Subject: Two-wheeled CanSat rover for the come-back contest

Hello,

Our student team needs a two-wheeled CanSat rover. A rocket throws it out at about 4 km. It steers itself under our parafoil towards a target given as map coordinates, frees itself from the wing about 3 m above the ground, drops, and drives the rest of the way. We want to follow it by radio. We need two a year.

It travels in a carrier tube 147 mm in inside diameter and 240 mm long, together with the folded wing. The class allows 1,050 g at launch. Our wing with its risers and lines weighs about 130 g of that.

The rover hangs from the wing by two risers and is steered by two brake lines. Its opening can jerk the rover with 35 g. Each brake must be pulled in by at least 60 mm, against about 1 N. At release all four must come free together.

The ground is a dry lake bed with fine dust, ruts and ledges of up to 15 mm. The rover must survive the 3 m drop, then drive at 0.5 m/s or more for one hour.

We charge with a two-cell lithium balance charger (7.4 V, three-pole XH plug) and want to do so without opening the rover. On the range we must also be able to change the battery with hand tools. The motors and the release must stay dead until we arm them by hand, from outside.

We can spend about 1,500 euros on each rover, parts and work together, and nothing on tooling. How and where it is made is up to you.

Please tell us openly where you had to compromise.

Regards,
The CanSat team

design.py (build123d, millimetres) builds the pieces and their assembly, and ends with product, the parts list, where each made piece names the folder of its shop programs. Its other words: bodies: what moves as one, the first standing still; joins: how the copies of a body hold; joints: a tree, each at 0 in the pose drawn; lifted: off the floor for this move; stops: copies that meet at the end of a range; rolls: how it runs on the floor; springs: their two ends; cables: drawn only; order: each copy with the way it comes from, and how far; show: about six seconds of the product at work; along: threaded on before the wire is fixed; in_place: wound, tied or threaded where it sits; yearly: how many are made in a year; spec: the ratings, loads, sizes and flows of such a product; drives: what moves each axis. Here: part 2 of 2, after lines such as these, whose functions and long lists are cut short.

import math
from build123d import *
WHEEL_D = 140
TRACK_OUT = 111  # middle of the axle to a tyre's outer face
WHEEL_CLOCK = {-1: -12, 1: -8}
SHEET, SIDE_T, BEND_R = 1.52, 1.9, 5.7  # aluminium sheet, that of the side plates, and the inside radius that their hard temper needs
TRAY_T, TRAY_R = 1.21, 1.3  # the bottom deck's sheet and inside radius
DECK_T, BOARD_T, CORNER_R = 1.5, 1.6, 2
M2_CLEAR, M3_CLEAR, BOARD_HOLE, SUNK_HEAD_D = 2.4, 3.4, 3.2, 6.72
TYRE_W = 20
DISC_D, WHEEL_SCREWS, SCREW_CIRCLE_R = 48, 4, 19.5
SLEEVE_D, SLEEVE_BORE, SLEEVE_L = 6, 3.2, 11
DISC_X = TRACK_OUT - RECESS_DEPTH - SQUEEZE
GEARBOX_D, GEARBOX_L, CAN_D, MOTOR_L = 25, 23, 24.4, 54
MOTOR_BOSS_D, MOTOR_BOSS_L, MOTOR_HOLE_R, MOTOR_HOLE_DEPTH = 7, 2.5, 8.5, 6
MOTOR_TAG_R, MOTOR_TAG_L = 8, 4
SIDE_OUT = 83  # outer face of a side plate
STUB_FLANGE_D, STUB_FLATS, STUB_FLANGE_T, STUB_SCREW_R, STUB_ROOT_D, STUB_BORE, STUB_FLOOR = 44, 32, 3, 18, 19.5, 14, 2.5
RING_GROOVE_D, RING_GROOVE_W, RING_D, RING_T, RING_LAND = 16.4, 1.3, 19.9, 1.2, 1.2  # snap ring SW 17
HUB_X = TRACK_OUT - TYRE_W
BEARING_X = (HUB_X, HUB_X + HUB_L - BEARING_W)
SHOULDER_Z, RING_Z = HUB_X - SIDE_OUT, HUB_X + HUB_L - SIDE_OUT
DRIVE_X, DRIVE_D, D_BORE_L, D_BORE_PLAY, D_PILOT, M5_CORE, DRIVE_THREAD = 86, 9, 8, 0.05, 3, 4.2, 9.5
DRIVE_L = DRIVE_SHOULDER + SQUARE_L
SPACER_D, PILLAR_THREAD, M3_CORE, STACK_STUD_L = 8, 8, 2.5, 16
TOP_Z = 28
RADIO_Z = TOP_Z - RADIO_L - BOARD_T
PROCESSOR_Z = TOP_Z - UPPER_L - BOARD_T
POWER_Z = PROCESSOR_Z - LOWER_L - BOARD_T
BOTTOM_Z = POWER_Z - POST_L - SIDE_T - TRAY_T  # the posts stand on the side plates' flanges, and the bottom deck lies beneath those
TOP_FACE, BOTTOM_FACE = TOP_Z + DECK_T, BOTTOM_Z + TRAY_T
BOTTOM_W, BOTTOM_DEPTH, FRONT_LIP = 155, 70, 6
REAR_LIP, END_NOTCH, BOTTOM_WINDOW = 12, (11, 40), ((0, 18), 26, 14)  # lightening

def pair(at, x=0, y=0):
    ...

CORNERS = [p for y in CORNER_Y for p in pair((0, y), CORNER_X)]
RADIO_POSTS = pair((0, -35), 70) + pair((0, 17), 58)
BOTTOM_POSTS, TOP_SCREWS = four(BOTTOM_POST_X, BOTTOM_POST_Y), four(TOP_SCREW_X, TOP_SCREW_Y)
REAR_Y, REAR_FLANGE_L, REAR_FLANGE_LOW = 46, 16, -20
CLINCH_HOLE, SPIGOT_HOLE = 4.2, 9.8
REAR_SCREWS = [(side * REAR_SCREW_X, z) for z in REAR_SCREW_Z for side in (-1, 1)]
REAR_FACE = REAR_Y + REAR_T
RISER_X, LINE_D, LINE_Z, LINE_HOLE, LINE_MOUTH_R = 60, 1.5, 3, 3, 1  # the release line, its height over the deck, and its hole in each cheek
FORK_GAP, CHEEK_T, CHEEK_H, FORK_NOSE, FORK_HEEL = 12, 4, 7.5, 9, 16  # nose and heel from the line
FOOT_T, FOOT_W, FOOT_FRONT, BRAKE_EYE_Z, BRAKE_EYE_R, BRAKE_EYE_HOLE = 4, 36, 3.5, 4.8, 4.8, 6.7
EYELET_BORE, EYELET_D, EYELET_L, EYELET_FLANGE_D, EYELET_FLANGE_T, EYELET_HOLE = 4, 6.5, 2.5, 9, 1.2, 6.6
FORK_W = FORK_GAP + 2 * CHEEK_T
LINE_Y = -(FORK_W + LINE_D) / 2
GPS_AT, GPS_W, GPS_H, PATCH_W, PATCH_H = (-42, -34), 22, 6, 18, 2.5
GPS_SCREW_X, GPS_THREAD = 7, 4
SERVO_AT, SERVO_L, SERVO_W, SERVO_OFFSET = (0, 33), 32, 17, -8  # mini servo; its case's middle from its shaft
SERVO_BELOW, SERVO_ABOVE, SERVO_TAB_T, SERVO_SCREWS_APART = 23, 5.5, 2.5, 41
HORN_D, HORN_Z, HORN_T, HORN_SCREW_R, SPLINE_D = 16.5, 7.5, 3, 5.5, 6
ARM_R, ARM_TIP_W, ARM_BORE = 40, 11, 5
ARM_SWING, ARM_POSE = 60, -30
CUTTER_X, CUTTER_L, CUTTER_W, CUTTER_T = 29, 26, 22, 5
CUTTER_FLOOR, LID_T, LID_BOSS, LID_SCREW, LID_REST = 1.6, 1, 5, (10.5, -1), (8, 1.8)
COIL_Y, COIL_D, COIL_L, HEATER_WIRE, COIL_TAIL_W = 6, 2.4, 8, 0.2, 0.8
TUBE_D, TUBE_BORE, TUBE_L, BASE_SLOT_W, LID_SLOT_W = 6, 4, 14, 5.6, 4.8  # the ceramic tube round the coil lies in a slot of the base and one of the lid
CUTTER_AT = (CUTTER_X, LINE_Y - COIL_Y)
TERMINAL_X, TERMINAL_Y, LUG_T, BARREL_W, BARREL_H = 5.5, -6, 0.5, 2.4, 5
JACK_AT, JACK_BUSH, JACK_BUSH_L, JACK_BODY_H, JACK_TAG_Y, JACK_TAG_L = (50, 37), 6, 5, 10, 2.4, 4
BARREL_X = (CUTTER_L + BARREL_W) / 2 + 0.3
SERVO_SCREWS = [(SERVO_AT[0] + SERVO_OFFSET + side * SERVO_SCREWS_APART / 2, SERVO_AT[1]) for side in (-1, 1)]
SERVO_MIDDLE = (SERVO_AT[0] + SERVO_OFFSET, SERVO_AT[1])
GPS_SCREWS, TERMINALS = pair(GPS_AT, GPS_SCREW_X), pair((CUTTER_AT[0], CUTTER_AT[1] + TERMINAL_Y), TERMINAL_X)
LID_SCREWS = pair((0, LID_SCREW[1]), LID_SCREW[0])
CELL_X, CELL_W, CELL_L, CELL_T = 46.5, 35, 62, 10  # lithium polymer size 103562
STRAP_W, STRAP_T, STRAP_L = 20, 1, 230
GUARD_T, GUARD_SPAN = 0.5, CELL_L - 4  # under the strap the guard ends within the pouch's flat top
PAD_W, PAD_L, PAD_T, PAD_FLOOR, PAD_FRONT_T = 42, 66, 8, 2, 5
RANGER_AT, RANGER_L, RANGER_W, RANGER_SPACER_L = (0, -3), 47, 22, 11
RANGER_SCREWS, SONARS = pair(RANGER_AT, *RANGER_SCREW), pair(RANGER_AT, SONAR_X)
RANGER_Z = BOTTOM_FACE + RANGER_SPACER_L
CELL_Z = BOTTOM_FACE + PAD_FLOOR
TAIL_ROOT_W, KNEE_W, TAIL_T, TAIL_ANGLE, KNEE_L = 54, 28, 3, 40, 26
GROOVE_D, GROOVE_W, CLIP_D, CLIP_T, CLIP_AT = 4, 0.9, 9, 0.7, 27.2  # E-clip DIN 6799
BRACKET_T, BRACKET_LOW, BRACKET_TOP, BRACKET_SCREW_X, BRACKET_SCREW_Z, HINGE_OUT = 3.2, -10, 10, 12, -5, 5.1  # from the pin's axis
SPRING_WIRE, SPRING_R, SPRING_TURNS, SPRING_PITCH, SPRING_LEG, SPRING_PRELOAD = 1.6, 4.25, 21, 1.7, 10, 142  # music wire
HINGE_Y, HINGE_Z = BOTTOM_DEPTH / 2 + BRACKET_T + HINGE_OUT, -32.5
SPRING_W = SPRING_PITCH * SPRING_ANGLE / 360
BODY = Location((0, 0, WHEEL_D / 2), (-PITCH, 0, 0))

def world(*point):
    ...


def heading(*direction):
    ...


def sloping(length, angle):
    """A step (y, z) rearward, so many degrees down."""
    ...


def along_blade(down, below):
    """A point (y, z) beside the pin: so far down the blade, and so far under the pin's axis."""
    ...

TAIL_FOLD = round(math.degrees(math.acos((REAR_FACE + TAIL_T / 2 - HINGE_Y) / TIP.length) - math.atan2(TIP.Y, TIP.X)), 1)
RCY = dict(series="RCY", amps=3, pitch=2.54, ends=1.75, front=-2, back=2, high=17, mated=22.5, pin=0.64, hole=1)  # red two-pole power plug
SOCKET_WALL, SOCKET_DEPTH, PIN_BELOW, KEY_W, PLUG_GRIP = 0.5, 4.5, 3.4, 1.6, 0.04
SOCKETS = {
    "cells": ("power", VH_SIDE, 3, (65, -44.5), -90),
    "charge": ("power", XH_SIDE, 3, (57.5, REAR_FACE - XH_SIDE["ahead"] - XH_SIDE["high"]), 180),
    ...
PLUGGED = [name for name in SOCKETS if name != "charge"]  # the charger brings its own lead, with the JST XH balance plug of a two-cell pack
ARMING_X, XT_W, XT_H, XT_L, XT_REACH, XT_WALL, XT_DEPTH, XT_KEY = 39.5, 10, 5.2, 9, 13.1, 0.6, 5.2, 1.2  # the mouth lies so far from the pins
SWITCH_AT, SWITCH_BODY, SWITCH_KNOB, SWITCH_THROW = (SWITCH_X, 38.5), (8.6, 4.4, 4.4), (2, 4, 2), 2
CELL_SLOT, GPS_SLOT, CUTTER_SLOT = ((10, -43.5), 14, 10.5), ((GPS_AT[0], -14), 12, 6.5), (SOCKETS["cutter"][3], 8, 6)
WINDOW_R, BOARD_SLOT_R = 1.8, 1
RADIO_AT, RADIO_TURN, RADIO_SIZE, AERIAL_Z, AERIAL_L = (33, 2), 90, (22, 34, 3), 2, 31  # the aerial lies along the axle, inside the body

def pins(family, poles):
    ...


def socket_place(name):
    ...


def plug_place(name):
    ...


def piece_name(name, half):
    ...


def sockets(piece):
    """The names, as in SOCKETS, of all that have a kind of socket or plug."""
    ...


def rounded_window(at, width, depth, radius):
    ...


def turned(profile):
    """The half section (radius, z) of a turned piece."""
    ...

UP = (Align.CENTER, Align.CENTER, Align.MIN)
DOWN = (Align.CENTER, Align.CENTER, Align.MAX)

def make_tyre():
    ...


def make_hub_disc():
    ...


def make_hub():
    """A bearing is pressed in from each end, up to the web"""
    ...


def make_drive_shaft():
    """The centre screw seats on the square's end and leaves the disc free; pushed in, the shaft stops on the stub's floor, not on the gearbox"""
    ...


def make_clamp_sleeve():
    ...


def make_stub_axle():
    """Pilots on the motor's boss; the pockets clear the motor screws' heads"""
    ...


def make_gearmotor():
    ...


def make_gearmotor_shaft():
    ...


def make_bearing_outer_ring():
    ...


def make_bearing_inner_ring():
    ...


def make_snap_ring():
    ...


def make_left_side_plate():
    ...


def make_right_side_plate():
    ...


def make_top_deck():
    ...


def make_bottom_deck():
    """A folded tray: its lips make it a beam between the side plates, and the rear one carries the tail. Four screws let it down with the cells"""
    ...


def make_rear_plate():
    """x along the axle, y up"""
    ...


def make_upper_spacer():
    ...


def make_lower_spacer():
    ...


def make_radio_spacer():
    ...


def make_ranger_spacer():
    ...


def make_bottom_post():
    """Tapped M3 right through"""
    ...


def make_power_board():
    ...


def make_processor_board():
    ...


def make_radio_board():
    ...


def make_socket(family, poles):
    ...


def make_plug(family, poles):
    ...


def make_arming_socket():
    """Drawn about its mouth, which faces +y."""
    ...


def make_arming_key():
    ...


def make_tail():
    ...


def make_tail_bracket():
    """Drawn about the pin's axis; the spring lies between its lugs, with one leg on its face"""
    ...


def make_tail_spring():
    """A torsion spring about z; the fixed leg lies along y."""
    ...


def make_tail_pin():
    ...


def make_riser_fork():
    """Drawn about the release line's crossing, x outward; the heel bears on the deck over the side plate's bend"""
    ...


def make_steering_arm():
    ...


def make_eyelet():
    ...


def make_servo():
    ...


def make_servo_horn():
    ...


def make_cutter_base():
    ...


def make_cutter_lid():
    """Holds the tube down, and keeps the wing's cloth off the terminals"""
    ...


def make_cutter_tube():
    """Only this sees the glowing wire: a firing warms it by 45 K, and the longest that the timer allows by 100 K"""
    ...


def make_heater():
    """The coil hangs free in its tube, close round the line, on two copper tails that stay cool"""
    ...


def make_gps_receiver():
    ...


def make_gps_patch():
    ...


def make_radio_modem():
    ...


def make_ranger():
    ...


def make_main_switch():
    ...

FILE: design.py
def make_flight_pin_jack():
    """The wing pulls a dummy plug out of this 3.5 mm jack as it opens, which closes the contact"""
    with BuildPart() as jack:
        Cylinder(8 / 2, JACK_BODY_H, align=DOWN)
        Cylinder(JACK_BUSH / 2, JACK_BUSH_L, align=UP)
        with Locations((0, 0, JACK_BUSH_L)):
            Cylinder(3.6 / 2, 14, align=DOWN, mode=Mode.SUBTRACT)
        with Locations(*[(x, y, -JACK_BODY_H) for x, y in pair((0, 0), y=JACK_TAG_Y)]):
            Box(2, 0.5, JACK_TAG_L, align=DOWN)
    return jack.part


def make_cell():
    with BuildPart() as cell:
        Box(CELL_W, CELL_L, CELL_T, align=UP)
        fillet(cell.edges(), WINDOW_R)
    return cell.part


def make_cell_pad():
    """A foam cradle that holds the pouch on all four sides; with the bottom deck let down, the cell lifts straight out"""
    with BuildPart() as pad:
        extrude(rounded_window((0, 0), PAD_W, PAD_L, CORNER_R), PAD_T)
        with BuildSketch(Plane.XY.offset(PAD_FLOOR)):
            RectangleRounded(CELL_W, CELL_L, WINDOW_R)
        extrude(amount=PAD_T, mode=Mode.SUBTRACT)
        with Locations((0, WINDOW_R - CELL_L / 2, PAD_FRONT_T)):
            Box(PAD_W, PAD_L, PAD_T, align=(Align.CENTER, Align.MAX, Align.MIN), mode=Mode.SUBTRACT)
    return pad.part


def make_cell_guard():
    """Lies on the pouch and keeps the power board and its pins off it; the strap's notches hold it in place"""
    with BuildPart() as guard:
        with BuildSketch():
            RectangleRounded(PAD_W, PAD_L, CORNER_R)
            with Locations(*pair((0, 0), y=PAD_L / 2)):
                RectangleRounded(STRAP_W + 2, PAD_L - GUARD_SPAN, 0.5, mode=Mode.SUBTRACT)
        extrude(amount=GUARD_T)
    return guard.part


def make_cell_strap():
    """Round the bottom deck and over the cell's guard, where its ends lap by 60: 12 cm2 hold 96 N or more, against 65 N in a leg at 300 g."""
    half, top = BOTTOM_DEPTH / 2, CELL_Z + CELL_T + GUARD_T - BOTTOM_Z
    with BuildPart() as strap:
        with BuildSketch(Plane.YZ):
            inside = Polygon((-half, 0), (half, 0), (half, REAR_LIP), (GUARD_SPAN / 2, top), (-GUARD_SPAN / 2, top),
                             (-CELL_L / 2, top - GUARD_T - WINDOW_R / 3), (-half, FRONT_LIP), align=None)
            offset(amount=STRAP_T)
            add(inside, mode=Mode.SUBTRACT)
            with Locations((0, top + STRAP_T)):
                Rectangle(GUARD_SPAN, STRAP_T, align=(Align.CENTER, Align.MIN))
        extrude(amount=STRAP_W / 2, both=True)
    return strap.part


# Standard fasteners


def shank(d, length):
    return [(0, -length), (0.38 * d, -length), (d / 2, 0.12 * d - length), (d / 2, 0)]


def make_pan_screw(d, length):
    head, high = {2: (4, 1.6), 3: (5.6, 2.4)}[d]
    with BuildPart() as screw:
        revolve(turned([*shank(d, length), (head / 2, 0), (head / 2, 0.45 * high), (0.42 * head, 0.8 * high), (0.29 * head, high), (0, high)]), Axis.Z)
        with BuildSketch(Plane.XY.offset(high)):
            Rectangle(d, d / 4)
            Rectangle(d / 4, d)
        extrude(amount=-high / 2, mode=Mode.SUBTRACT)
    return screw.part


def socket_screw(profile, top, key, depth):
    with BuildPart() as screw:
        revolve(turned([*profile, (0, top)]), Axis.Z)
        with BuildSketch(Plane.XY.offset(top)):
            RegularPolygon(key / 2, 6, major_radius=False)
        extrude(amount=-depth, mode=Mode.SUBTRACT)
    return screw.part


def make_cap_screw(length):
    return socket_screw([*shank(3, length), (2.75, 0), (2.75, 2.7), (2.5, 3)], 3, 2.5, 1.6)


def make_button_screw(d, length):
    head, high, key = {3: (5.7, 1.65, 2), 5: (9.5, 2.75, 3)}[d]
    return socket_screw([*shank(d, length), (head / 2, 0), (head / 2, 0.15 * high), (0.455 * head, 0.4 * high), (0.22 * head, high)], high, key, 2 * high / 3)


def make_sunk_screw(length):
    return socket_screw([*shank(3, length)[:-1], (3 / 2, (3 - SUNK_HEAD_D) / 2), (SUNK_HEAD_D / 2, 0)], 0, 2, 1.1)


def make_set_screw(length):
    return socket_screw(shank(3, length), 0, 1.5, 1.5)


def make_nut(d):
    flats, high = {3: (5.5, 2.4), 6: (10, 3)}[d]
    corner, c = flats / math.sqrt(3), 0.14 * high
    with BuildPart() as nut:
        with BuildSketch():
            RegularPolygon(corner, 6)
        extrude(amount=high)
        revolve(turned([(d / 2, 0), (flats / 2, 0), (corner + 0.1, c), (corner + 0.1, high - c), (flats / 2, high), (d / 2, high)]), Axis.Z, mode=Mode.INTERSECT)
    return nut.part


def make_e_clip():
    with BuildPart() as clip:
        with BuildSketch():
            Circle(CLIP_D / 2)
            Circle(GROOVE_D / 2, mode=Mode.SUBTRACT)
            Rectangle(CLIP_D, 0.83 * GROOVE_D, align=(Align.MIN, Align.CENTER), mode=Mode.SUBTRACT)
        extrude(amount=CLIP_T)
    return clip.part


def make_clinch_nut():
    with BuildPart() as nut:
        Cylinder(6.3 / 2, 1.5, align=UP)
        Cylinder(CLINCH_HOLE / 2, 0.9, align=DOWN)
        Hole(3 / 2)
    return nut.part


# Places

SIDES = (-1, 1)  # left and right, seen from the front
FLIP = Rot(180, 0, 0)


def at(point, z):
    return BODY * Pos(*point, z)


def outward(side, x):
    """On the axle, x from its middle, with z pointing out of the rover."""
    return BODY * Location(Plane((side * x, 0, 0), (0, -1, 0), (side, 0, 0)))


def wheel(side, x):
    return Location(Plane((side * x, 0, WHEEL_D / 2), (0, -1, 0), (side, 0, 0))) * Rot(0, 0, -side * WHEEL_CLOCK[side])


def side_place(side):
    return BODY * Location(Plane((side * SIDE_OUT, 0, 0), (0, -side, 0), (-side, 0, 0)))


def fork_place(side):
    return at((side * RISER_X, 0), TOP_FACE) * Rot(0, 0, 90 - 90 * side)


def rear(x, y, z, way=1):
    return BODY * Location((x, y, z), (-90 * way, 0, 0))


def around(radius, count, start=0):
    return PolarLocations(radius, count, start).locations


HINGE = at((0, HINGE_Y), HINGE_Z)
SPRING_PLACE = HINGE * Location(Plane((-SPRING_W / 2, 0, 0), (0, -1, 0), (1, 0, 0)))
HORN = at(SERVO_AT, TOP_Z) * Rot(0, 0, ARM_POSE)
ARM = HORN * Pos(0, 0, HORN_Z + HORN_T)
CUTTER = at(CUTTER_AT, TOP_FACE)
ARMING = at((ARMING_X, REAR_FACE), POWER_Z + BOARD_T)

if __name__ == "__main__":
    tyre, disc, hub, sleeve = make_tyre(), make_hub_disc(), make_hub(), make_clamp_sleeve()
    stub, drive, snap_ring = make_stub_axle(), make_drive_shaft(), make_snap_ring()
    motor, shaft, outer_ring, inner_ring = make_gearmotor(), make_gearmotor_shaft(), make_bearing_outer_ring(), make_bearing_inner_ring()
    upper, lower, short, shortest, post = make_upper_spacer(), make_lower_spacer(), make_radio_spacer(), make_ranger_spacer(), make_bottom_post()
    cell, pad, strap, clinch, clip = make_cell(), make_cell_pad(), make_cell_strap(), make_clinch_nut(), make_e_clip()
    guard, fork = make_cell_guard(), make_riser_fork()
    m3 = {length: make_pan_screw(3, length) for length in (5, 6, 8, 10, 20)}
    m2 = {length: make_pan_screw(2, length) for length in (4, 5)}
    nut = {d: make_nut(d) for d in (3, 6)}
    button, centre_screw = {length: make_button_screw(3, length) for length in (6, 10, 16)}, make_button_screw(5, 8)
    cap, sunk, stud, eyelet = make_cap_screw(16), make_sunk_screw(8), make_set_screw(STACK_STUD_L), make_eyelet()
    socket = {piece_name(n, "socket"): make_socket(*SOCKETS[n][1:3]) for n in SOCKETS}
    plug = {piece_name(n, "plug"): make_plug(*SOCKETS[n][1:3]) for n in PLUGGED}
    assembly = Compound(children=[
        at((0, 0), TOP_Z) * make_top_deck(),  # Top deck-1
        at((0, 0), BOTTOM_Z) * make_bottom_deck(),  # Bottom deck-1
        rear(0, REAR_FACE, 0, -1) * make_rear_plate(),  # Rear plate-1
        side_place(-1) * make_left_side_plate(),  # Left side plate-1
        side_place(1) * make_right_side_plate(),  # Right side plate-1
        at((0, 0), POWER_Z) * make_power_board(),  # Power board-1
        at((0, 0), PROCESSOR_Z) * make_processor_board(),  # Processor board-1
        at((0, 0), RADIO_Z) * make_radio_board(),  # Radio board-1
        *[at(p, PROCESSOR_Z + BOARD_T) * upper for p in CORNERS],  # Upper spacer
        *[at(p, POWER_Z + BOARD_T) * lower for p in CORNERS],  # Lower spacer
        *[at(p, RADIO_Z + BOARD_T) * short for p in RADIO_POSTS],  # Radio spacer
        *[at(p, BOTTOM_FACE + SIDE_T) * post for p in BOTTOM_POSTS],  # Bottom post
        *[at(p, PROCESSOR_Z + (BOARD_T + STACK_STUD_L) / 2) * stud for p in CORNERS],  # Stack stud
        *[at(p, TOP_FACE) * m3[8] for p in CORNERS],  # Stack screw
        *[at(p, POWER_Z) * FLIP * m3[8] for p in CORNERS],  # Spacer screw
        *[at(p, TOP_FACE) * m3[20] for p in RADIO_POSTS],  # Radio screw
        *[at(p, RADIO_Z) * FLIP * nut[3] for p in RADIO_POSTS],  # Radio nut
        *[at(p, POWER_Z + BOARD_T) * m3[8] for p in BOTTOM_POSTS],  # Post screw
        *[at(p, BOTTOM_Z) * FLIP * button[10] for p in BOTTOM_POSTS],  # Bottom screw
        *[fork_place(s) * fork for s in SIDES],  # Riser fork
        *[at(p, TOP_FACE + FOOT_T) * m3[10] for p in TOP_SCREWS],  # Top screw
        *[rear(x, REAR_FACE, z) * m3[6] for x, z in REAR_SCREWS],  # Rear screw
        *[at(p, TOP_Z - SIDE_T) * FLIP * clinch for p in TOP_SCREWS],  # Clinch nut
        *[rear(x, REAR_Y - SIDE_T, z, -1) * clinch for x, z in REAR_SCREWS],  # Clinch nut
        *[outward(s, SIDE_OUT - SIDE_T) * motor for s in SIDES],  # Gearmotor
        *[wheel(s, SIDE_OUT - SIDE_T) * shaft for s in SIDES],  # Gearmotor shaft
        *[outward(s, SIDE_OUT) * p * button[6] for s in SIDES for p in around(MOTOR_HOLE_R, 2)],  # Motor screw
        *[outward(s, SIDE_OUT) * stub for s in SIDES],  # Stub axle
        *[outward(s, SIDE_OUT - SIDE_T) * p * FLIP * m3[5] for s in SIDES for p in around(STUB_SCREW_R, 4, 45)],  # Stub screw
        *[wheel(s, x) * outer_ring for s in SIDES for x in BEARING_X],  # Bearing outer ring
        *[outward(s, x) * inner_ring for s in SIDES for x in BEARING_X],  # Bearing inner ring
        *[outward(s, SIDE_OUT + RING_Z + RING_GROOVE_W - RING_T) * snap_ring for s in SIDES],  # Snap ring
        *[wheel(s, HUB_X) * hub for s in SIDES],  # Hub
        *[wheel(s, DRIVE_X) * drive for s in SIDES],  # Drive shaft
        *[wheel(s, TRACK_OUT - TYRE_W) * tyre for s in SIDES],  # Tyre
        *[wheel(s, DISC_X - SLEEVE_L) * p * sleeve for s in SIDES for p in around(SCREW_CIRCLE_R, WHEEL_SCREWS)],  # Clamp sleeve
        *[wheel(s, DISC_X) * disc for s in SIDES],  # Hub disc
        *[wheel(s, DISC_X + SHEET) * p * cap for s in SIDES for p in around(SCREW_CIRCLE_R, WHEEL_SCREWS)],  # Wheel screw
        *[wheel(s, DRIVE_X + DRIVE_L) * centre_screw for s in SIDES],  # Centre screw
        HINGE * make_tail_bracket(),  # Tail bracket-1
        HINGE * make_tail(),  # Tail-1
        HINGE * Rot(0, 90, 0) * make_tail_pin(),  # Tail pin-1
        *[HINGE * Location(Plane((s * CLIP_AT, 0, 0), (0, -1, 0), (s, 0, 0))) * clip for s in SIDES],  # Pin clip
        SPRING_PLACE * make_tail_spring(),  # Tail spring-1
        *[rear(s * BRACKET_SCREW_X, HINGE_Y - HINGE_OUT, HINGE_Z + BRACKET_SCREW_Z) * sunk for s in SIDES],  # Bracket screw
        *[rear(s * BRACKET_SCREW_X, BOTTOM_DEPTH / 2 - TRAY_T, HINGE_Z + BRACKET_SCREW_Z, -1) * nut[3] for s in SIDES],  # Bracket nut
        *[at((s * CELL_X, 0), BOTTOM_FACE) * pad for s in SIDES],  # Cell pad
        *[at((s * CELL_X, 0), CELL_Z) * cell for s in SIDES],  # Cell
        *[at((s * CELL_X, 0), CELL_Z + CELL_T) * guard for s in SIDES],  # Cell guard
        *[at((s * CELL_X, 0), BOTTOM_Z) * strap for s in SIDES],  # Cell strap
        at(RANGER_AT, RANGER_Z) * make_ranger(),  # Ultrasonic ranger-1
        *[at(p, BOTTOM_FACE) * shortest for p in RANGER_SCREWS],  # Ranger spacer
        *[at(p, BOTTOM_Z) * FLIP * button[16] for p in RANGER_SCREWS],  # Ranger screw
        *[at(p, RANGER_Z + BOARD_T) * nut[3] for p in RANGER_SCREWS],  # Ranger nut
        at(GPS_AT, TOP_FACE) * make_gps_receiver(),  # GPS receiver-1
        at(GPS_AT, TOP_FACE + GPS_H) * make_gps_patch(),  # GPS patch-1
        *[at(p, TOP_Z) * FLIP * m2[4] for p in GPS_SCREWS],  # GPS screw
        at(RADIO_AT, RADIO_Z + BOARD_T) * Rot(0, 0, RADIO_TURN) * make_radio_modem(),  # Radio modem-1
        at(SERVO_AT, TOP_Z) * make_servo(),  # Servo-1
        HORN * make_servo_horn(),  # Servo horn-1
        ARM * make_steering_arm(),  # Steering arm-1
        *[ARM * Pos(s * HORN_SCREW_R, 0, SHEET) * m2[4] for s in SIDES],  # Arm screw
        *[fork_place(s) * Location((EYELET_L - FORK_NOSE, 0, BRAKE_EYE_Z), (0, 90, 0)) * eyelet for s in SIDES],  # Eyelet
        ARM * Pos(0, -ARM_R, SHEET) * eyelet,  # Eyelet-3
        *[at(p, TOP_FACE) * m3[8] for p in SERVO_SCREWS],  # Servo screw
        *[at(p, TOP_Z - SERVO_TAB_T) * FLIP * Rot(0, 0, 30) * nut[3] for p in SERVO_SCREWS],  # Servo nut
        CUTTER * make_cutter_base(),  # Cutter base-1
        CUTTER * Pos(0, 0, CUTTER_FLOOR) * make_heater(),  # Cutter coil-1
        CUTTER * Location((-TUBE_L / 2, COIL_Y, LINE_Z), (0, 90, 0)) * make_cutter_tube(),  # Cutter tube-1
        *[at(p, TOP_FACE + CUTTER_FLOOR + LUG_T) * m3[8] for p in TERMINALS],  # Terminal screw
        *[at(p, TOP_Z) * FLIP * nut[3] for p in TERMINALS],  # Terminal nut
        CUTTER * Pos(0, 0, CUTTER_T) * make_cutter_lid(),  # Cutter lid-1
        *[CUTTER * Pos(*p, CUTTER_T + LID_T) * m2[5] for p in LID_SCREWS],  # Lid screw
        at(SWITCH_AT, POWER_Z + BOARD_T) * make_main_switch(),  # Main switch-1
        at(JACK_AT, TOP_Z) * make_flight_pin_jack(),  # Flight pin jack-1
        at(JACK_AT, TOP_FACE) * nut[6],  # Jack nut-1
        ARMING * make_arming_socket(),  # Arming socket-1
        ARMING * make_arming_key(),  # Arming key-1
        *[BODY * socket_place(n) * socket["VH3 side socket"] for n in sockets("VH3 side socket")],  # VH3 side socket
        *[BODY * plug_place(n) * plug["VH3 plug"] for n in sockets("VH3 plug")],  # VH3 plug
        *[BODY * socket_place(n) * socket["XH3 side socket"] for n in sockets("XH3 side socket")],  # XH3 side socket
        *[BODY * socket_place(n) * socket["XH2 socket"] for n in sockets("XH2 socket")],  # XH2 socket
        *[BODY * plug_place(n) * plug["XH2 plug"] for n in sockets("XH2 plug")],  # XH2 plug
        *[BODY * socket_place(n) * socket["XH4 socket"] for n in sockets("XH4 socket")],  # XH4 socket
        *[BODY * socket_place(n) * socket["XH4 side socket"] for n in sockets("XH4 side socket")],  # XH4 side socket
        *[BODY * plug_place(n) * plug["XH4 plug"] for n in sockets("XH4 plug")],  # XH4 plug
        *[BODY * socket_place(n) * socket["XA2 socket"] for n in sockets("XA2 socket")],  # XA2 socket
        *[BODY * plug_place(n) * plug["XA2 plug"] for n in sockets("XA2 plug")],  # XA2 plug
        *[BODY * socket_place(n) * socket["PH2 socket"] for n in sockets("PH2 socket")],  # PH2 socket
        *[BODY * plug_place(n) * plug["PH2 plug"] for n in sockets("PH2 plug")],  # PH2 plug
        *[BODY * socket_place(n) * socket["PH3 side socket"] for n in sockets("PH3 side socket")],  # PH3 side socket
        *[BODY * plug_place(n) * plug["PH3 plug"] for n in sockets("PH3 plug")],  # PH3 plug
        *[BODY * socket_place(n) * socket["PH4 socket"] for n in sockets("PH4 socket")],  # PH4 socket
        *[BODY * socket_place(n) * socket["PH4 side socket"] for n in sockets("PH4 side socket")],  # PH4 side socket
        *[BODY * plug_place(n) * plug["PH4 plug"] for n in sockets("PH4 plug")],  # PH4 plug
        *[BODY * socket_place(n) * socket["PH6 socket"] for n in sockets("PH6 socket")],  # PH6 socket
        *[BODY * plug_place(n) * plug["PH6 plug"] for n in sockets("PH6 plug")],  # PH6 plug
        *[BODY * socket_place(n) * socket["PH12 socket"] for n in sockets("PH12 socket")],  # PH12 socket
        *[BODY * plug_place(n) * plug["PH12 plug"] for n in sockets("PH12 plug")],  # PH12 plug
        *[BODY * socket_place(n) * socket["RCY2 socket"] for n in sockets("RCY2 socket")],  # RCY2 socket
        *[BODY * plug_place(n) * plug["RCY2 plug"] for n in sockets("RCY2 plug")],  # RCY2 plug
    ])


# Leads


def cable(d, colour, corners, radius=30):
    """A wire along straight runs in the body's frame; each corner is rounded as far as its neighbours allow."""
    points = [Vector(p) for p in corners]
    runs = [b - a for a, b in zip(points, points[1:])]
    bends = [0, *(math.tan(math.radians(u.get_angle(v)) / 2) for u, v in zip(runs, runs[1:])), 0]
    room = [run.length / max(a + b, 1e-9) for run, a, b in zip(runs, bends, bends[1:])]
    stations = [(points[0], runs[0])]
    for k in range(1, len(runs)):
        back = bends[k] * min(radius, room[k - 1], room[k])
        stations += [(points[k] - runs[k - 1].normalized() * back, runs[k - 1]), (points[k] + runs[k].normalized() * back, runs[k])]
    stations.append((points[-1], runs[-1]))
    kept = [s for s, after in zip(stations, stations[1:]) if (s[0] - after[0]).length > 0.3 or s is stations[0]] + stations[-1:]
    kept = kept[:1] + [s for s in kept[1:] if (s[0] - kept[0][0]).length > 0.3]
    return {"d": d, "finish": f"{colour} plastic", "through": [["frame", world(p), heading(way.normalized())] for p, way in kept]}


def contact(name, pole, stand_off=4):
    """Where a wire leaves a plug, and the first corner beyond."""
    _, family, poles, _, _ = SOCKETS[name]
    x = pins(family, poles)[pole]
    return [(plug_place(name) * Pos(x, 0, z)).position for z in (family["mated"] - 0.5, family["mated"] + stand_off)]


def shifted(points, x=0, y=0, z=0):
    return [Vector(p) + Vector(x, y, z) for p in points]

def wiring():
    thin, medium, thick, heavy = 0.9, 1.2, 1.4, 1.8  # 28, 24, 22 and 18 AWG
    red, black = "#d0281e", "#151515"
    wires = []
    # Cells: linked in series ahead of the bottom deck. Plus, middle tap and minus run forward, up through the power board, and along its front edge
    tab_x, tab_y, tab_z = CELL_X - CELL_W / 2 + 3, -CELL_L / 2, CELL_Z + CELL_T - 2
    wires.append(cable(heavy, red, [(-tab_x, tab_y, tab_z), (-tab_x, tab_y - 7, tab_z), (tab_x, tab_y - 7, tab_z), (tab_x, tab_y, tab_z)], 6))
    for pole, (d, colour, x, lane) in enumerate([(heavy, red, tab_x + 2.5, 0), (thick, red, tab_x - 1.6, 1), (heavy, black, -tab_x - 2.5, 2)]):
        y, z = CELL_SLOT[0][1] + 2.6 * (1 - lane), tab_z - 2 * (pole == 1)
        end, high = contact("cells", pole)[0], -15 - 1.2 * pole
        rise = [(CELL_SLOT[0][0], y, z), (CELL_SLOT[0][0], y, high), (24, y, high - 1), (35, end.Y, end.Z)]
        wires.append(cable(d, colour, [(x, tab_y, z), (x, y, z), *rise, end], 7))
    # Power board to processor board
    for pole, colour in enumerate(["#d9782a"] * 3 + [black] * 4 + [red] * 2 + ["#9a9a9a"] * 3):
        (a, a1), b = contact("power link", pole), contact("power in", pole)[0]
        middle, low = (a.Y + b.Y) / 2, a1.Z - 8.5
        wires.append(cable(medium, colour, [a, a1, (a.X, middle, a1.Z), (a.X, middle, low), (a.X, b.Y, low), b]))
    # Cutter feed: across the open front, from lower left to upper right
    sweep_up = [(-48, -55, -12), (-21, -55.5, 9), (-7, -55, 15.5), (13, -54, 17.5), (32, -52, 24.5)]
    for pole, colour, drop in ((0, "#3f9a45", 1.3), (3, "#e3d24a", 0)):
        run = shifted(sweep_up, 0, 0.3 * drop, -drop)
        wires.append(cable(medium, colour, [*contact("cutter feed", pole, 4), *run, *contact("cutter in", pole, 9 - drop)[::-1]]))
    # Serial link and supply of the radio board
    arch = [(-45, -48, 17), (-32, -48, 21.5), (-8, -47, 23), (16, -45, 21.5)]
    for pole, colour in enumerate(["#6a3d7a", "#4a3a36", "#55504e", "#3a3a3a", "#d8d8dc", "#e8e8ec"]):
        end = contact("serial in", pole, 3.5)
        wires.append(cable(thin, colour, [*contact("serial out", pole, 2.5), *shifted(arch, 0, -0.9 * (pole // 2), 0.9 * (0.5 - pole % 2)), end[1] + Vector(-5, -7, 0), *end[::-1]]))
    for pole, colour in enumerate([black, red]):
        run = shifted([(-25, -45, 11), (2, -44, 13.5), (8, -44, 26.9)], pole, -1.3 * pole)
        wires.append(cable(medium, colour, [*contact("supply out", pole, 3.6), *run, *contact("supply in", pole, 3.9)[::-1]]))
    # Motors
    tag_x = SIDE_OUT - SIDE_T - MOTOR_L - MOTOR_TAG_L
    for pole, colour in enumerate([red, black]):
        tag = Vector(0, (2 * pole - 1) * MOTOR_TAG_R, 0)
        left = [tag + Vector(-tag_x, 0, 0), tag + Vector(-12 + 6 * pole, 0, 0), (2 + 4 * pole, -24, 7), (15 + 2 * pole, -41, 10.4)]
        right = [tag + Vector(tag_x, 0, 0), tag + Vector(15 - 3 * pole, 0, 0), (15 - 3 * pole, -20 - 2 * pole, 5), (36, -28 - 2 * pole, 5.6 + 1.6 * pole), (47 + 2 * pole, -41, 9.2 + 1.2 * pole)]
        wires.append(cable(medium, colour, [*left, *contact("left motor", pole, 3.8)[::-1]]))
        wires.append(cable(medium, colour, [*right, *contact("right motor", pole, 3.8)[::-1]]))
    # Flight pin jack
    for pole, (colour, (x, y)) in enumerate(zip([black, red], pair(JACK_AT, y=JACK_TAG_Y)[::-1])):
        run = [(4 + 2 * pole, -36, 9.5), (12 + 2 * pole, 14, 9.5), (20 + 2 * pole, y, 9.5), (x, y, 9.5), (x, y, TOP_Z - JACK_BODY_H - JACK_TAG_L)]
        wires.append(cable(medium, colour, [*contact("ejection", pole, 3.8), *run], 8))
    # Servo, GPS receiver and ranger
    for pole, colour in enumerate([black, red, "#e8e8ec"]):
        (end, turn), y, z = contact("servo", pole, 4.5), SERVO_AT[1] + 1.2 * (1 - pole), TOP_Z - SERVO_BELOW + 4
        wires.append(cable(thin, colour, [(SERVO_MIDDLE[0] - SERVO_L / 2, y, z), (end.X, y, z), (end.X, turn.Y, z), turn, end], 4))
    for pole, colour in enumerate([red, "#e8e8ec", "#3a62b0", black]):
        (end, turn), y, z, under = contact("gps", pole, 10), GPS_SLOT[0][1], TOP_FACE + GPS_H / 2, TOP_Z - 3
        wires.append(cable(thin, colour, [(end.X, GPS_AT[1] + GPS_W / 2, z), (end.X, y, z), (end.X, y, under), (end.X, turn.Y, under), turn, end], 3.5))
        (a, a1), y, z = contact("ranger", pole, 3), RANGER_AT[1] - RANGER_W / 2, RANGER_Z + BOARD_T / 2
        x = a.X - 10
        wires.append(cable(thin, colour, [a, a1, (x, y - 3.3, a1.Z), (x, y - 3.3, z), (x, y, z)], 3.2))
    # Cutter: a red loop over the top deck to the coil's left terminal, and a short black one to its right
    left, right = (Vector(x, y + TERMINAL_Y, TOP_FACE + CUTTER_FLOOR + BARREL_H) for x, y in pair(CUTTER_AT, BARREL_X))
    wires.append(cable(thick, "#b8203a", [*contact("cutter", 1, 9), (42, -21, 50), (29, -21, 45.5), left + Vector(0, 0, 3), left]))
    a, a1 = contact("cutter", 0, 3.3)
    wires.append(cable(medium, black, [a, a1, (right.X, right.Y, a1.Z), right]))
    # A fresh release line, from fork to fork
    z = TOP_FACE + LINE_Z
    line = cable(LINE_D, "#8a8a86", [(-RISER_X, FORK_W / 2, z), (-RISER_X, LINE_Y, z), (RISER_X, LINE_Y, z), (RISER_X, FORK_W / 2, z)], LINE_MOUTH_R + LINE_D)
    return [*wires, {**line, "finish": "#8a8a86 fabric"}]


def made(folder, material, finish, **more):
    return {"folder": folder, "material": material, "finish": finish, **more}


def bought(name, finish, material, grams, **more):
    return {"bought": name, "finish": finish, "material": material, "grams": grams, **more}


def thread(d, pitch, start, end, male=False):
    return {"male": male, "d": d, "pitch": pitch, "from": start, "to": end}


def copies(name, *numbers):
    return [f"{name}-{k}" for k in numbers]


def put(names, way, travel, **more):
    return {"put": [names] if isinstance(names, str) else names, "from": heading(*way), "travel": travel, **more}


def connector(name, half):
    piece = piece_name(name, half)
    return f"{piece}-{sockets(piece).index(name) + 1}"


def bought_connector(name, half):
    _, family, poles, _, _ = SOCKETS[name]
    maker, colour = ("red", "#b8203a") if family is RCY else ("JST", "#f1eee6")
    entry = "side-entry " * (half == "socket" and "ahead" in family)
    grams = round(poles * {"PH": 0.06, "XH": 0.15, "XA": 0.15, "VH": 0.35, "RCY": 0.2}[family["series"]] + 0.1, 1)
    return bought(f"{maker} {family['series']} {poles}-pole {entry}{half} connector, {family['amps']} A", f"{colour} plastic", "PA6", grams)


def entering(name, half, travel):
    place = socket_place(name) if half == "socket" else plug_place(name)
    return put(connector(name, half), (place * Pos(0, 0, 1)).position - place.position, travel)


def board_steps(which):
    """A board with its sockets soldered in."""
    return [{"put": [f"{which.capitalize()} board-1"]}, *[entering(n, "socket", 15) for n in SOCKETS if SOCKETS[n][0] == which]]


def plug_in(*names):
    return [entering(n, "plug", SOCKET_DEPTH + 1.5) for n in names]


def side_steps(side, k):
    """A side plate with its clinch nuts, motor and stub axle."""
    out, inward = (side, 0, 0), (-side, 0, 0)
    return [{"put": ["Left side plate-1" if side < 0 else "Right side plate-1"]},
            put(copies("Clinch nut", k, k + 2), BELOW, 8),
            put(copies("Clinch nut", k + 4, k + 6), FRONT, 8),
            put([f"Gearmotor-{k}", f"Gearmotor shaft-{k}"], inward, 30),
            put(copies("Motor screw", 2 * k - 1, 2 * k), out, 15),
            put(f"Stub axle-{k}", out, 20),
            put(copies("Stub screw", *range(4 * k - 3, 4 * k + 1)), inward, 20)]


def fork_steps(side, k):
    eyelet = {"put": [f"Eyelet-{k}"], "path": [heading(side * 4, 0, 0), heading(0, 0, 15)]}
    return [{"group": f"fork {k}", "steps": [{"put": [f"Riser fork-{k}"]}, eyelet]}, put(f"@fork {k}", ABOVE, 15)]


def wheel_steps(side, k):
    out, inward, numbers = (side, 0, 0), (-side, 0, 0), range(4 * k - 3, 4 * k + 1)
    bearings = [put([f"Bearing outer ring-{n}", f"Bearing inner ring-{n}"], way, 10) for n, way in ((2 * k - 1, inward), (2 * k, out))]
    return [{"group": f"hub {k}", "steps": [{"put": [f"Hub-{k}"]}, *bearings]}, put(f"@hub {k}", out, 25), put(f"Snap ring-{k}", out, 10),
            put(f"Drive shaft-{k}", out, 30), put(f"Tyre-{k}", out, 30), put(copies("Clamp sleeve", *numbers), out, 25), put(f"Hub disc-{k}", out, 15),
            put(copies("Wheel screw", *numbers), out, 25), put(f"Centre screw-{k}", out, 15)]


def wheel_body(k):
    numbers = range(4 * k - 3, 4 * k + 1)
    single = ("Hub", "Gearmotor shaft", "Drive shaft", "Tyre", "Hub disc", "Centre screw")
    return [f"{name}-{k}" for name in single] + copies("Bearing outer ring", 2 * k - 1, 2 * k) + copies("Clamp sleeve", *numbers) + copies("Wheel screw", *numbers)


ABOVE, BELOW, FRONT, BEHIND = (0, 0, 1), (0, 0, -1), (0, -1, 0), (0, 1, 0)
BOTH, ALL_FOUR = (1, 2), (1, 2, 3, 4)
ACETAL, LAMINATE, WHITE, BLACK, TAN = "acetal (POM)", "phenolic laminate", "#e9e9ec plastic", "#161616 plastic", "#b9814f plastic"
GEARMOTOR = "DC gear motor 25D, brushed, 6 V 13 W, 75:1 steel spur gearbox, 80 rpm, 0.2 N m rated, 2.2 A stalled"
SERVO = "mini servo 5 V, metal gears, 0.39 N m stalled, with disc horn"

product = {
    "name": "Two-wheeled CanSat rover",
    "yearly": 2,
    "pieces": {
        "Tyre": made("tyre", "foam", "#5e5d5f rubber"),
        "Hub disc": made("hub_disc", "aluminium 5052-H32", "aluminium"),
        "Hub": made("hub", "aluminium 6061-T6", "black anodised"),
        "Clamp sleeve": made("clamp_sleeve", "aluminium 6061-T6", "aluminium"),
        "Stub axle": made("stub_axle", "aluminium 6061-T6", "aluminium"),
        "Drive shaft": made("drive_shaft", "aluminium 6061-T6", "aluminium"),
        "Left side plate": made("left_side_plate", "aluminium 6061-T6", "#1a1a1c paint"),
        "Right side plate": made("right_side_plate", "aluminium 6061-T6", "#1a1a1c paint"),
        "Top deck": made("top_deck", LAMINATE, BLACK),
        "Bottom deck": made("bottom_deck", "aluminium 5052-H32", "#1a1a1c paint"),
        "Rear plate": made("rear_plate", LAMINATE, BLACK),
        "Cutter base": made("cutter_base", LAMINATE, "#5a3a24 plastic"),
        "Cutter lid": made("cutter_lid", LAMINATE, BLACK),
        "Power board": made("power_board", "FR4", TAN),
        "Processor board": made("processor_board", "FR4", TAN),
        "Radio board": made("radio_board", "FR4", TAN),
        "Upper spacer": made("upper_spacer", ACETAL, WHITE),
        "Lower spacer": made("lower_spacer", ACETAL, WHITE),
        "Radio spacer": made("radio_spacer", ACETAL, WHITE),
        "Ranger spacer": made("ranger_spacer", ACETAL, WHITE),
        "Bottom post": made("bottom_post", ACETAL, WHITE),
        "Tail": made("tail", "PA12", "#2a2a2b plastic"),
        "Tail bracket": made("tail_bracket", "PA12", "#2a2a2b plastic"),
        "Tail spring": made("tail_spring", "spring steel", "blackened steel", flexible=True),
        "Tail pin": made("tail_pin", "aluminium 6061-T6", "aluminium"),
        "Steering arm": made("steering_arm", "aluminium 5052-H32", "aluminium"),
        "Riser fork": made("riser_fork", "PA12", "#2a2a2b plastic"),
        "Cell pad": made("cell_pad", "foam", "black rubber"),
        "Cell guard": made("cell_guard", "PC", BLACK),
        "Gearmotor": bought(GEARMOTOR, "zinc steel", "steel", 90, threads=[thread(3, 0.5, (x, 0, 0), (x, 0, -MOTOR_HOLE_DEPTH)) for x in (-MOTOR_HOLE_R, MOTOR_HOLE_R)]),
        "Gearmotor shaft": bought(GEARMOTOR, "steel", "steel", 2),
        "Bearing outer ring": {"bought": "BEARING 6803", "finish": "blackened steel", "grams": 5},
        "Bearing inner ring": {"bought": "BEARING 6803", "grams": 3},
        "Snap ring": bought("external snap ring SW 17, without lugs", "blackened steel", "spring steel", 0.9, flexible=True),
        "Servo": bought(SERVO, BLACK, "PA6-GF30", 29),
        "Servo horn": bought(SERVO, "aluminium", "aluminium", 2, threads=[thread(2, 0.4, (x, 0, HORN_Z + HORN_T), (x, 0, HORN_Z)) for x in (-HORN_SCREW_R, HORN_SCREW_R)]),
        "Cell": bought("lithium polymer cell 103562, 3.7 V 2200 mAh 10 A, with protection circuit and thermistor", "#c9ccd6 plastic", "aluminium laminate", 44),
        "Cell strap": bought(f"hook-and-loop strap {STRAP_W} x {STRAP_L}", "#c9791c plastic", "fabric", 3),
        "GPS receiver": bought("GPS receiver module 5 V 0.25 W, serial output", "#eef0f4 paint", "tinplate", 8, threads=[thread(2, 0.4, (x, 0, 0), (x, 0, GPS_THREAD)) for x in (-GPS_SCREW_X, GPS_SCREW_X)]),
        "GPS patch": bought("ceramic patch antenna 18 x 18", "#b98a66 plastic", "ceramic", 4),
        "Radio modem": bought("XBee-PRO radio modem 3.3 V 0.7 W, with sleep input and wire aerial", "tin", "FR4", 4),
        "Ultrasonic ranger": bought("ultrasonic distance sensor module 5 V 0.15 W, 40 kHz, 6 m", "#9aa0a8 plastic", "FR4", 11),
        "Cutter coil": bought("nichrome hot-wire coil on ring terminals, 3.7 ohm, 7.4 V 15 W for 1.5 s", "nickel", "nichrome", 1),
        "Cutter tube": bought(f"alumina ceramic tube {TUBE_D} x {TUBE_BORE} x {TUBE_L}", "#d8d4c8 plastic", "ceramic", 0.8),
        "Arming socket": bought("XT30PW right-angle socket connector, 15 A", "#e0b31c plastic", "PA6", 1.3),
        "Arming key": bought("XT30 arming plug connector, bridged in its grip, 15 A", "#b8203a plastic", "PA6", 1.6),
        "Main switch": bought("right-angle slide switch OS102011MA1Q, 0.1 A 12 V", "nickel", "steel", 0.5),
        "Eyelet": bought("flanged ceramic eyelet, 4 bore, 6.5 barrel", "#3a3a3e plastic", "ceramic", 0.4),
        "Flight pin jack": bought("3.5 mm panel jack with break contact, 0.5 A 12 V", "nickel", "brass", 2, threads=[thread(JACK_BUSH, 0.5, (0, 0, 0), (0, 0, JACK_BUSH_L), True)]),
        **{piece_name(n, half): bought_connector(n, half) for half, names in (("socket", SOCKETS), ("plug", PLUGGED)) for n in names},
        # Threads in metal are set with medium threadlocker; those in the acetal posts go in dry and lock by their grip
        "Pin clip": {"bought": "DIN6799 4"},
        "Stack stud": {"bought": f"ISO4026 M3x{STACK_STUD_L}"},
        "Radio screw": {"bought": "ISO7045 M3x20"},
        "Ranger screw": {"bought": "ISO7380 M3x16"},
        "Bottom screw": {"bought": "ISO7380 M3x10"},
        "Bracket screw": {"bought": "ISO10642 M3x8"},
        "Lid screw": {"bought": "ISO7045 M2x5", "finish": "blackened steel"},
        **{name: {"bought": "ISO7045 M3x8"} for name in ("Stack screw", "Post screw", "Spacer screw", "Servo screw", "Terminal screw")},
        "Top screw": {"bought": "ISO7045 M3x10", "finish": "blackened steel"},
        "Rear screw": {"bought": "ISO7045 M3x6"},
        **{name: {"bought": "ISO7045 M2x4"} for name in ("GPS screw", "Arm screw")},
        "Stub screw": {"bought": "ISO7045 M3x5"},
        "Centre screw": {"bought": "ISO7380 M5x8", "finish": "blackened steel"},
        "Motor screw": {"bought": "ISO7380 M3x6"},
        "Wheel screw": {"bought": "ISO4762 M3x16", "finish": "blackened steel"},
        **{name: {"bought": "ISO4032 M3"} for name in ("Radio nut", "Bracket nut", "Ranger nut", "Servo nut", "Terminal nut")},
        "Jack nut": {"bought": "ISO4035 M6x0.5"},
        "Clinch nut": {"bought": "CLINCH M3"},
    },
    "bodies": {
        "frame": ["Top deck-1"],
        "left wheel": wheel_body(1),
        "right wheel": wheel_body(2),
        "steering arm": ["Servo horn-1", "Steering arm-1", "Eyelet-3", *copies("Arm screw", *BOTH)],
        "tail": ["Tail-1"],
    },
    "joins": [
        *[[f"Clinch nut-{k}", "Left side plate-1" if k % 2 else "Right side plate-1", "press"] for k in range(1, 9)],
        *[[f"Bearing outer ring-{k}", f"Hub-{(k + 1) // 2}", "press"] for k in ALL_FOUR],
        *[[f"Snap ring-{k}", f"Stub axle-{k}", "snap"] for k in BOTH],
        *[[f"Cell pad-{k}", "Bottom deck-1", "glue"] for k in BOTH],
        # A strap is drawn tight round guard, cell and deck and shuts by hook and loop
        *[[f"Cell strap-{k}", other, "tie"] for k in BOTH for other in (f"Cell guard-{k}", "Bottom deck-1")],
        *[[connector(n, "socket"), f"{SOCKETS[n][0].capitalize()} board-1", "solder"] for n in SOCKETS],
        # Plugs hold by their friction lock and pull out by hand
        *[[connector(n, "plug"), connector(n, "socket"), "press"] for n in PLUGGED],
        ["Arming key-1", "Arming socket-1", "press"],
        ["Arming socket-1", "Power board-1", "solder"],
        ["Radio modem-1", "Radio board-1", "solder"],
        ["Main switch-1", "Power board-1", "solder"],
        *[[f"Eyelet-{k}", seat, "glue"] for k, seat in enumerate(("Riser fork-1", "Riser fork-2", "Steering arm-1"), 1)],
        ["GPS patch-1", "GPS receiver-1", "glue"],
        *[[f"Pin clip-{k}", "Tail pin-1", "snap"] for k in BOTH],
    ],
    "joints": [
        {"name": "left wheel", "type": "hinge", "on": "frame", "moves": "left wheel", "at": world(-HUB_X, 0, 0), "axis": [1, 0, 0]},
        {"name": "right wheel", "type": "hinge", "on": "frame", "moves": "right wheel", "at": world(HUB_X, 0, 0), "axis": [1, 0, 0]},
        {"name": "steering", "type": "hinge", "on": "frame", "moves": "steering arm", "at": world(*SERVO_AT, TOP_Z), "axis": heading(*ABOVE), "range": [-ARM_SWING - ARM_POSE, ARM_SWING - ARM_POSE]},
        {"name": "tail fold", "type": "hinge", "on": "frame", "moves": "tail", "at": HINGE.position, "axis": [1, 0, 0], "range": [0, TAIL_FOLD], "lifted": True},
    ],
    "stops": [{"joint": "tail fold", "at": 0, "between": ["Tail-1", "Tail bracket-1"]}, {"joint": "tail fold", "at": TAIL_FOLD, "between": ["Tail-1", "Top deck-1"]}],
    # The spring gives 0.29 N m open and 0.51 folded. The tail touches 94 behind the axle, and stays on its stop up to the motors' rated 0.4 N m together.
    # In reverse the body swings over, and the tail bites against that same stop
    "springs": [{"copy": "Tail spring-1", "from": ["frame", (HINGE * Pos(-SPRING_W / 2, -SPRING_R, SPRING_LEG)).position],
                 "to": ["tail", (HINGE * Pos(SPRING_W / 2, *tuple(along_blade(SPRING_LEG, SPRING_R))[:2])).position]}],
    "drives": [
        # The bridges' duty is capped for 6 V and their current at 2.2 A; the gearboxes bear 0.6 N m briefly, and the tyres slip at about 0.2
        {"joint": "left wheel", "by": ["Gearmotor-1", "Gearmotor shaft-1"], "rated": 0.2, "peak": 0.6, "speed": 480, "brake": False},
        {"joint": "right wheel", "by": ["Gearmotor-2", "Gearmotor shaft-2"], "rated": 0.2, "peak": 0.6, "speed": 480, "brake": False},
        {"joint": "steering", "by": ["Servo-1", "Servo horn-1"], "rated": 0.13, "peak": 0.39, "speed": 300, "brake": False},
    ],
    "rolls": {"along": [0, -1, 0], "wheels": [["left wheel", "Tyre-1"], ["right wheel", "Tyre-2"]]},
    # Rails
    #   7.4 V, 7.9 A with every load at its peak: two protected cells in series, 10 A plug, 8 A fuse, and a MOSFET that the main switch turns on
    #   7.4 V armed, 6.7 A: through the arming key, 15 A; pulling the key stops both motors and the cutter
    #   Charging, 2 A: a balance charger on the three-pole socket in the rear plate, with the cells in place; a 3 A fuse each in plus and middle tap
    #   5 V logic, 0.35 A, 5 V servo, 0.8 A, and 3.3 V gyro, 0.01 A: one regulator each on the processor board
    #   5 V ranger, 0.03 A: regulator on the power board
    #   3.3 V, 0.22 A: regulator on the radio board
    # Loads and inputs
    #   Wheel motors, 2.2 A each at the limit: one H-bridge chip each on the processor board, red and black pairs on 3 A plugs, three 2 A poles of the link.
    #     The bridges report their current, and the controller stops a jammed wheel; they brake by shorting the motor.
    #     The body hangs on the axle and nods forward in a stop: the controller slows at 0.2 m/s2, which keeps that to 10 degrees
    #   Gyro and accelerometer on the processor board: hold the course between GPS fixes, and tell which way up the body is
    #   Servo: servo rail and a timer output, three-wire lead to the processor board
    #   Cutter, 2.3 A: MOSFET on the power board, behind a timer that ends any pulse after 3.3 s; yellow and green pair on 3 A plugs, across the radio board, red plug
    #   Ranger: four-wire lead to the power board, on to the controller by the twelve-wire link
    #   GPS receiver (four-wire lead) and radio modem: radio board, on by the six-wire serial link
    #   Flight pin jack: red and black pair to an interrupt input, on a plug that fits no supply socket
    "cables": wiring(),
    "order": [
        *board_steps("power"), put("Main switch-1", ABOVE, 10), put("Arming socket-1", ABOVE, 10),
        put(copies("Bottom post", *ALL_FOUR), BELOW, 20), put(copies("Post screw", *ALL_FOUR), ABOVE, 15),
        put(copies("Lower spacer", *ALL_FOUR), ABOVE, 25), put(copies("Spacer screw", *ALL_FOUR), BELOW, 15),
        # A lead that comes with a board is plugged in at its far end only when that board is down
        {"group": "processor", "steps": [*board_steps("processor"), *plug_in("power in")]},
        put("@processor", ABOVE, 30), *plug_in("power link"),
        put(copies("Stack stud", *ALL_FOUR), ABOVE, 15), put(copies("Upper spacer", *ALL_FOUR), ABOVE, 35),
        {"group": "top", "steps": [
            {"put": ["Top deck-1"]},
            put("GPS receiver-1", ABOVE, 15), put("GPS patch-1", ABOVE, 10), put(copies("GPS screw", *BOTH), BELOW, 10),
            # The coil goes through its tube before the ring terminals are crimped on
            {"group": "heater", "steps": [{"put": ["Cutter tube-1"]}, {"put": ["Cutter coil-1"], "in_place": "threaded"}]},
            put("Cutter base-1", ABOVE, 15), put("@heater", ABOVE, 15), put(copies("Terminal screw", *BOTH), ABOVE, 15), put(copies("Terminal nut", *BOTH), BELOW, 10),
            put("Cutter lid-1", ABOVE, 15), put(copies("Lid screw", *BOTH), ABOVE, 10),
            put(["Servo-1", "Servo horn-1"], BELOW, 25), put(copies("Servo screw", *BOTH), ABOVE, 15), put(copies("Servo nut", *BOTH), BELOW, 25),
            put("Steering arm-1", ABOVE, 10), put(copies("Arm screw", *BOTH), ABOVE, 10), put("Eyelet-3", ABOVE, 8),
            put("Flight pin jack-1", BELOW, 20), put("Jack nut-1", ABOVE, 10),
            put(copies("Radio screw", *ALL_FOUR), ABOVE, 25), put(copies("Radio spacer", *ALL_FOUR), BELOW, 25),
            {"group": "radio", "steps": [*board_steps("radio"), put("Radio modem-1", ABOVE, 10), *plug_in("serial in", "cutter in", "supply in")]},
            put("@radio", BELOW, 30), put(copies("Radio nut", *ALL_FOUR), BELOW, 10), *plug_in("gps")]},
        put("@top", ABOVE, 40),
        put(copies("Stack screw", *ALL_FOUR), ABOVE, 15), *plug_in("serial out", "supply out", "cutter feed", "ejection", "servo"),
        {"group": "left side", "steps": side_steps(-1, 1)}, put("@left side", (-1, 0, 0), 70),
        {"group": "right side", "steps": side_steps(1, 2)}, put("@right side", (1, 0, 0), 70),
        *fork_steps(-1, 1), *fork_steps(1, 2), put(copies("Top screw", *ALL_FOUR), ABOVE, 15), *plug_in("left motor", "right motor"),
        # The bottom deck goes on from below, complete, and comes off that way for a change of cells
        {"group": "bottom", "steps": [
            {"put": ["Bottom deck-1"]},
            put("Tail bracket-1", BEHIND, 20), put(copies("Bracket screw", *BOTH), BEHIND, 20), put(copies("Bracket nut", *BOTH), FRONT, 10),
            put("Tail spring-1", BEHIND, 20), put("Tail-1", (0, *tuple(sloping(1, TAIL_ANGLE))[:2]), 30), put("Tail pin-1", (1, 0, 0), 62), put(copies("Pin clip", *BOTH), BEHIND, 10),
            put(copies("Ranger spacer", *BOTH), ABOVE, 15), put("Ultrasonic ranger-1", ABOVE, 20),
            put(copies("Ranger screw", *BOTH), BELOW, 25), put(copies("Ranger nut", *BOTH), ABOVE, 10),
            put(copies("Cell pad", *BOTH), ABOVE, 15), put(copies("Cell", *BOTH), ABOVE, 20), put(copies("Cell guard", *BOTH), ABOVE, 10),
            {"put": copies("Cell strap", *BOTH), "in_place": "wound"}]},
        put("@bottom", BELOW, 30), put(copies("Bottom screw", *ALL_FOUR), BELOW, 15), *plug_in("ranger"),
        {"put": [connector("cells", "plug")], "path": [heading(-SOCKET_DEPTH - 1.5, 0, 0), heading(0, -15, 0)]},
        put("Rear plate-1", BEHIND, 25), put(copies("Rear screw", *ALL_FOUR), BEHIND, 15),
        *wheel_steps(-1, 1), *wheel_steps(1, 2),
        *plug_in("cutter"), put("Arming key-1", BEHIND, 10),
    ],
    "show": [
        {"move": {"steering": ARM_SWING - ARM_POSE}, "seconds": 0.7},
        {"move": {"steering": -ARM_SWING - ARM_POSE}, "seconds": 0.8},
        {"move": {"steering": 0}, "seconds": 0.3},
        {"move": {"tail fold": TAIL_FOLD}, "seconds": 0.4},
        {"move": {"tail fold": 0}, "seconds": 0.3},
        {"move": {"roll": 440}, "seconds": 4, "steady": True},
    ],
    # The body has 24 mm free when level, as it hangs, and 21 at 6 degrees; in a harder fall the screw heads under the side plates' flanges touch first.
    # Loads: the body's share on each side plate, each cell's on its cradle and on its strap, the tail's on its pin, and a 35 g opening shock on each fork
    "spec": {"grams": 830, "size": [224, None, WHEEL_D], "volts": 7.4, "watts": 10, "run_hours": 1,
             "loads": [*[{"on": f"{hand} side plate-1", "newtons": 1070, "way": [0, 0, -1], "at": world(side * (SIDE_OUT - SIDE_T / 2), 0, TOP_Z - SIDE_T - BEND_R)}
                         for hand, side in zip(("Left", "Right"), SIDES)],
                       *[{"on": f"Cell-{k}", "newtons": 130, "way": [0, 0, way], "at": world(side * CELL_X, 0, CELL_Z + CELL_T / 2)} for k, side in zip(BOTH, SIDES) for way in (-1, 1)],
                       {"on": "Tail pin-1", "newtons": 70, "way": [0, 0, -1], "at": HINGE.position},
                       *[{"on": f"Riser fork-{k}", "newtons": 250, "way": heading(-side, 0, 1), "at": world(side * RISER_X, 0, TOP_FACE + LINE_Z)} for k, side in zip(BOTH, SIDES)]]},
}
